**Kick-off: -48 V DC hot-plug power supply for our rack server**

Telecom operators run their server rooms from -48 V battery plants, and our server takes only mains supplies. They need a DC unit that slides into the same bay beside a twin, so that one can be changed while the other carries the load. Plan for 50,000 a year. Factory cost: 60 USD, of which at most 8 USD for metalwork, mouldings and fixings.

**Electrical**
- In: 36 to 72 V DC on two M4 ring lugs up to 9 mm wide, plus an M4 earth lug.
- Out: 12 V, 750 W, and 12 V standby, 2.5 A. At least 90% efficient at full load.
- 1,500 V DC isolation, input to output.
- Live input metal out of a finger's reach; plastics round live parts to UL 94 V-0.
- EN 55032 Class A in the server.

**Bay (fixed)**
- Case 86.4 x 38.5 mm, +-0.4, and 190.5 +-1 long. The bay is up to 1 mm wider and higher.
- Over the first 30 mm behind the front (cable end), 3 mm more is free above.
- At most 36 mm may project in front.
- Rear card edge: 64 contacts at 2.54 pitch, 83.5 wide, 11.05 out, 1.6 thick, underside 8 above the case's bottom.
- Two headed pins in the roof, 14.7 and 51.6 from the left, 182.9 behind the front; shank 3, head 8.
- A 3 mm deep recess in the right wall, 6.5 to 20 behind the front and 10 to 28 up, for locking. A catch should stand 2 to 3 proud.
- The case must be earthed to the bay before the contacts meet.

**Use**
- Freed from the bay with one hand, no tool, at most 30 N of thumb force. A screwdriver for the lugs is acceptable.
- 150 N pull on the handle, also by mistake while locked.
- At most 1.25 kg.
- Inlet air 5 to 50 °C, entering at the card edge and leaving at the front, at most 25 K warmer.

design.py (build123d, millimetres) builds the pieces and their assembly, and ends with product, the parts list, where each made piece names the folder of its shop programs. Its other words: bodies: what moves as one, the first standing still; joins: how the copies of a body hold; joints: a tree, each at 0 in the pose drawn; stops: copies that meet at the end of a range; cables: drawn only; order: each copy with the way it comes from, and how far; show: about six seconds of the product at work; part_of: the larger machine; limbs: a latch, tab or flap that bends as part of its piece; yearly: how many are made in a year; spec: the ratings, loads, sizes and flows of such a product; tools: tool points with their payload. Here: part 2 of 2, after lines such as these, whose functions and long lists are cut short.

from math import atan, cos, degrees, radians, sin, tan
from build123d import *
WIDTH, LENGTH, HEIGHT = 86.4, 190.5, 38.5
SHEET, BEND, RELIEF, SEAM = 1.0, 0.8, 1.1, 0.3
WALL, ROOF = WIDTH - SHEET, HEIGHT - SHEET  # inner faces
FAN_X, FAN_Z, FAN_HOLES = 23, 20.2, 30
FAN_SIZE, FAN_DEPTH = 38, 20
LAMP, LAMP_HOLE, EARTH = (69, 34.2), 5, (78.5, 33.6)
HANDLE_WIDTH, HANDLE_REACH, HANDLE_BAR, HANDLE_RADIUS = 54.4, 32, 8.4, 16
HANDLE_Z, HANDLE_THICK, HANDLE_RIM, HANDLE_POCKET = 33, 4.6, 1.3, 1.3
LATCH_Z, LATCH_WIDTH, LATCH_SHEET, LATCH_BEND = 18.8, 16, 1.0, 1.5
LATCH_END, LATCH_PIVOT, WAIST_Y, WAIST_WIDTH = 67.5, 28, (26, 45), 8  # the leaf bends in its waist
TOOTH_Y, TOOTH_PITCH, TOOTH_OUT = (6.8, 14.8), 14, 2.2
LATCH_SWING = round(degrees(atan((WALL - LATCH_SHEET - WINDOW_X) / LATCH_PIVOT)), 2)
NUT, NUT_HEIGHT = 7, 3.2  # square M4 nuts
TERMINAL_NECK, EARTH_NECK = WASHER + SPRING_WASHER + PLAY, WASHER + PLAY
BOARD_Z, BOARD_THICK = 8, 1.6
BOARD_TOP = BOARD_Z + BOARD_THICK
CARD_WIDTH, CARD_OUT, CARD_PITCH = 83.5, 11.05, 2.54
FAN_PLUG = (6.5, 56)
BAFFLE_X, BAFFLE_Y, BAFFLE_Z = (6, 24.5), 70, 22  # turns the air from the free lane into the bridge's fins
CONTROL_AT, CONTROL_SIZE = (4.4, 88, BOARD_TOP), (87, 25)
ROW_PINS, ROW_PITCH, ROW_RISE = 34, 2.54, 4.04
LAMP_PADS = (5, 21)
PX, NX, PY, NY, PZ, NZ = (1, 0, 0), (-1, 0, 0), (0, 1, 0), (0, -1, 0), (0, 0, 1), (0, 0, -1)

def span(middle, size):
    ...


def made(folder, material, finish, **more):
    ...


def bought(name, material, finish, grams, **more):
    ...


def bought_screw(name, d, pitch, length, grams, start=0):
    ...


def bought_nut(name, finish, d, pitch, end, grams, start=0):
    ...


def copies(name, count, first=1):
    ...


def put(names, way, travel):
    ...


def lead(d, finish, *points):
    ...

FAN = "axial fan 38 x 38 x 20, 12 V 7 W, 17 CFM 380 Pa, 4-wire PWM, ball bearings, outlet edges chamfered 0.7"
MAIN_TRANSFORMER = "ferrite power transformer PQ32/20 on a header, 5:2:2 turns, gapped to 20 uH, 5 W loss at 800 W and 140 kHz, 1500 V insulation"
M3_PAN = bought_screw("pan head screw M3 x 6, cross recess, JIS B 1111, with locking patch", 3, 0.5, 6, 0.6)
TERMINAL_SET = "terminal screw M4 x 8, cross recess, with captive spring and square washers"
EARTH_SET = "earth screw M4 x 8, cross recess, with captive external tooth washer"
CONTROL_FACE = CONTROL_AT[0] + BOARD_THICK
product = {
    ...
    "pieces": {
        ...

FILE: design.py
        "Terminal": made("terminal", "brass C260", "tin", set=True),
        "Liner": made("liner", "PC V0", "black plastic", flexible=True),
        "Main board": made("main_board", "FR4", "green plastic"),
        "Control board": made("control_board", "FR4", "green plastic"),
        "Heat sink": made("heat_sink", "aluminium 6063-T6", "aluminium"),

        "Pin row": bought("pin header 1x34, 2.54 mm pitch, angled", "brass", "black plastic", 2.5),
        "Bridge MOSFET": bought("MOSFET IPA045N10N3, 100 V 64 A, insulated TO-220, 4 W loss", "epoxy and copper", "black plastic", 2),
        "Rectifier MOSFET": bought("MOSFET TK72A12N1, 120 V 72 A, insulated TO-220, 3 W loss", "epoxy and copper", "black plastic", 2),
        "Transformer core": bought(MAIN_TRANSFORMER, "ferrite", "dark grey plastic", 50),
        "Transformer winding": bought(MAIN_TRANSFORMER, "copper", "#e3cf55 plastic", 45),
        "Input choke": bought("common-mode choke 2 x 0.3 mH 25 A, toroid on a header", "enamelled wire on ferrite", "#b5652a paint", 32),
        "Output choke": bought("power choke 2.2 uH 70 A, toroid on a header", "enamelled wire on powder core", "#b5652a paint", 45),
        "Fan frame": bought(FAN, "PBT-GF30 V0", "black plastic", 22),
        "Fan rotor": bought(FAN, "PBT-GF30 V0", "black plastic", 12),
        "LED holder": bought("snap-in panel holder for a 3 mm LED", "nylon", "black plastic", 0.1),
        "LED": {"bought": "LED 3", "finish": "green plastic"},
        "Standoff": bought_nut("self-clinching standoff M3 x 8, through thread, barrel 5.4", "zinc steel", 3, 0.5, BOARD_Z, 1),
        "Clinch nut": {"bought": "CLINCH M3"},
        "Board nut": bought_nut("knurled self-clinching nut M3 for circuit boards", "tin", 3, 0.5, 1.5, 0.3, -0.9),
        "Tail screw": bought_screw("pan head screw M3 x 6, cross recess, with captive conical spring washer", 3, 0.5, 5.4, 0.8),
        "Latch rivet": bought("countersunk semi-tubular rivet 2.5 x 3.5", "steel", "blackened steel", 0.15),
        "Panel rivet": bought("countersunk semi-tubular rivet 2 x 3.2", "steel", "blackened steel", 0.08),
        "Case screw": bought_screw("countersunk screw M3 x 4, undercut head, cross recess, with locking patch", 3, 0.5, 4, 0.25, 0.9),
        "Ear screw": bought_screw("countersunk screw M3 x 6, undercut head, cross recess, with locking patch", 3, 0.5, 6, 0.35, 0.9),
        "Handle screw": M3_PAN,
        "Board screw": M3_PAN,
        "Sink screw": M3_PAN,
        "Transistor screw": bought_screw("pan head screw M3 x 8, cross recess, JIS B 1111, with locking patch", 3, 0.5, 8, 0.7),
        "Block screw": bought_screw("thread-forming screw 3 x 8, undercut countersunk head, cross recess", 3, -1.1, 8, 0.4, 0.9),
        "Fan screw": bought_screw("thread-forming fan screw 4 x 10, wafer head, cross recess", 4, -1.4, 10, 1.1),
        "Terminal screw": bought_screw(TERMINAL_SET, 4, 0.7, 8, 1.5, TERMINAL_NECK),
        "Earth screw": bought_screw(EARTH_SET, 4, 0.7, 8, 1.5, EARTH_NECK),
        "Terminal nut": bought_nut("square nut M4, 7 x 3.2, JIS B 1163", "zinc steel", 4, 0.7, -NUT_HEIGHT, 0.9),
        "Earth nut": bought_nut("square weld nut M4, 7 x 3.5, DIN 928", "zinc steel", 4, 0.7, -3.5, 1),
        "Spring washer": bought(TERMINAL_SET, "spring steel", "zinc steel", 0.2),
        "Square washer": bought(TERMINAL_SET, "steel", "zinc steel", 0.3),
        "Toothed washer": bought(EARTH_SET, "spring steel", "zinc steel", 0.3),
    },
    "bodies": {"case": ["Base-1"], "rotor": ["Fan rotor-1"]},
    "joins": [
        *[[c, "Base-1", "press"] for c in copies("Standoff", 6)],
        ["Clinch nut-1", "Cover-1", "press"],
        *[[c, "Main board-1", "press"] for c in copies("Board nut", 2)],
        ["Earth nut-1", "Base-1", "weld"],
        ["LED holder-1", "Base-1", "snap"],
        ["LED-1", "LED holder-1", "snap"],
        ["Paddle-1", "Latch spring-1", "snap"],
        *[[c, sheet, "stake"] for c in copies("Latch rivet", 2) for sheet in ("Latch spring-1", "Base-1")],
        *[[c, "Base-1", "stake"] for c in copies("Panel rivet", 2)],
        *[[c, "Cover-1", "weld"] for c in copies("Earthing finger", 2)],  # spot welds at the tail
        *[[c, "Terminal block-1", "stake"] for c in copies("Terminal", 2)],
        ["Terminal guard-1", "Terminal block-1", "snap"],
        ["Pin row-1", "Control board-1", "solder"],
        *[[c, "Main board-1", "solder"] for c in copies("Bridge MOSFET", 4) + copies("Rectifier MOSFET", 4)
          + ["Pin row-1", "Transformer winding-1", "Input choke-1", "Output choke-1"]],
        *[[c, "Main board-1", "glue"] for c in ("Transformer winding-1", "Input choke-1", "Output choke-1", "Control board-1")],
    ],
    "joints": [{"name": "fan", "type": "hinge", "on": "case", "moves": "rotor", "at": [FAN_X, SHEET, FAN_Z], "axis": PY}],
    "limbs": [{"name": "latch", "of": "Latch spring-1", "box": [[-10, -30, -10], [5, LATCH_PIVOT, 10]], "at": [WALL - LATCH_SHEET / 2, LATCH_PIVOT, LATCH_Z],
               "axis": NZ, "range": [0, LATCH_SWING], "with": ["Paddle-1"]}],
    "stops": [{"joint": "latch", "at": LATCH_SWING, "between": ["latch", "Base-1"]}],
    "cables": [
        lead(2, "black rubber", ((7, SHEET + FAN_DEPTH, 30), PY), ((FAN_PLUG[0], 42, 26), PY), ((*FAN_PLUG, BOARD_TOP + 6), NZ)),
        *[lead(1.2, finish, ((LAMP[0] + u, 8, LAMP[1]), PY), ((44, 26 + u, 33), NX), ((28, 26 + u, 33), NX), ((21.5 + u, 40, 28), PY),
               ((21.5 + u, BAFFLE_Y, BAFFLE_Z - 3), PY), ((CONTROL_FACE, CONTROL_AT[1] + LAMP_PADS[0] + u, CONTROL_AT[2] + LAMP_PADS[1]), NX))
          for u, finish in zip(span(0, ROW_PITCH), ("black rubber", "red rubber"))],
    ],
    "order": [
        {"put": ["Base-1"]},
        put(copies("Panel rivet", 2), PX, 6),
        put("Earth nut-1", PY, 6),
        put(copies("Standoff", 6), NZ, 10),
        {"put": ["Latch spring-1"], "path": [[-3.6, 0, 0], [0, -80, 0]]},
        put(copies("Latch rivet", 2), PX, 6),
        put("Paddle-1", NY, 17),
        {"group": "input", "steps": [{"put": ["Terminal block-1"]}, put(copies("Terminal nut", 2), NY, 14), put(copies("Terminal", 2), NY, 33)]},
        put("LED holder-1", NY, 6),
        put(["Fan frame-1", "Fan rotor-1"], PZ, 42),
        put(copies("Fan screw", 4), NY, 12),
        {"put": ["@input"], "path": [[0, 24, 0], [0, 0, 40]]},
        put(copies("Block screw", 2), NY, 12),
        {"put": ["Liner-1"], "path": [[0, 0, 7.2], [0, 190, 0]]},
        # the grease between transistors and sinks is no piece
        {"group": "bridge", "steps": [{"put": ["Heat sink-1"]}, put(copies("Bridge MOSFET", 4), NX, 8), put(copies("Transistor screw", 4), NX, 12)]},
        {"group": "rectifier", "steps": [{"put": ["Heat sink-2"]}, put(copies("Rectifier MOSFET", 4), PX, 8), put(copies("Transistor screw", 4, 5), PX, 12)]},
        {"group": "control", "steps": [{"put": ["Control board-1"]}, put("Pin row-1", PX, 8)]},
        {"group": "converter", "steps": [
            {"put": ["Main board-1"]}, put(copies("Board nut", 2), NZ, 4), put("@bridge", PZ, 8), put("@rectifier", PZ, 8), put(copies("Sink screw", 4), NZ, 10),
            put(["Transformer core-1", "Transformer winding-1"], PZ, 8), put(["Input choke-1", "Output choke-1"], PZ, 8), put("@control", PZ, 8)]},
        {"put": ["@converter"], "path": [[0, 9.3, 0], [0, 0, 1.6], [0, 180, 0]]},  # the board's front edge slides in under the terminals' tails
        put(copies("Board screw", 6), PZ, 36),
        put(copies("Tail screw", 2), PZ, 36),
        put("LED-1", PY, 8),
        {"group": "lid", "steps": [{"put": ["Cover-1"]}, put("Clinch nut-1", NX, 5), put(copies("Earthing finger", 2), NZ, 8)]},
        put("@lid", PZ, 42),
        put("Case screw-1", PZ, 8),
        put(["Case screw-2", "Case screw-5"], PX, 8),
        put("Handle-1", NY, 14),
        put(["Case screw-3", "Case screw-4", "Ear screw-1"], NX, 8),
        put("Handle screw-1", NY, 36),
        *[put([f"{name}-{n}" for name in ("Terminal screw", "Spring washer", "Square washer")], NY, 18) for n in (1, 2)],
        put(["Earth screw-1", "Toothed washer-1"], NY, 18),
        put("Terminal guard-1", NY, 14),
    ],
    "show": [
        {"light": True, "seconds": 0.5},
        {"move": {"fan": 2160}, "seconds": 3, "steady": True},
        {"light": False, "seconds": 0.5},
        {"move": {"latch": LATCH_SWING}, "seconds": 1},
        {"move": {"latch": 0}, "seconds": 1},
    ],
    "spec": {
        "size": [HANDLE_REACH + LENGTH + CARD_OUT, WIDTH + TOOTH_OUT, None], "volts": 48, "watts": 750,
        "grams": 1100,
        "mates": [[c, "M4"] for c in copies("Terminal nut", 2) + ["Earth nut-1"]],
        # the latch takes no tool; the three screws come right out with their washers, to free the ring lugs
        "swap": {"pull": NY, "grip": "Handle-1", "release": "latch", "tools": True, "undo": copies("Terminal screw", 2) + ["Earth screw-1"]},
        "air": {"in": PY, "watts": 65, "rise": 18},
        "amps": {"Terminal-1": 23, "Terminal-2": 23},
        "loads": [{"on": "Handle-1", "newtons": 150, "way": NY, "at": [HANDLE_WIDTH / 2, HANDLE_BAR - HANDLE_REACH, HANDLE_Z]}],
    },
}
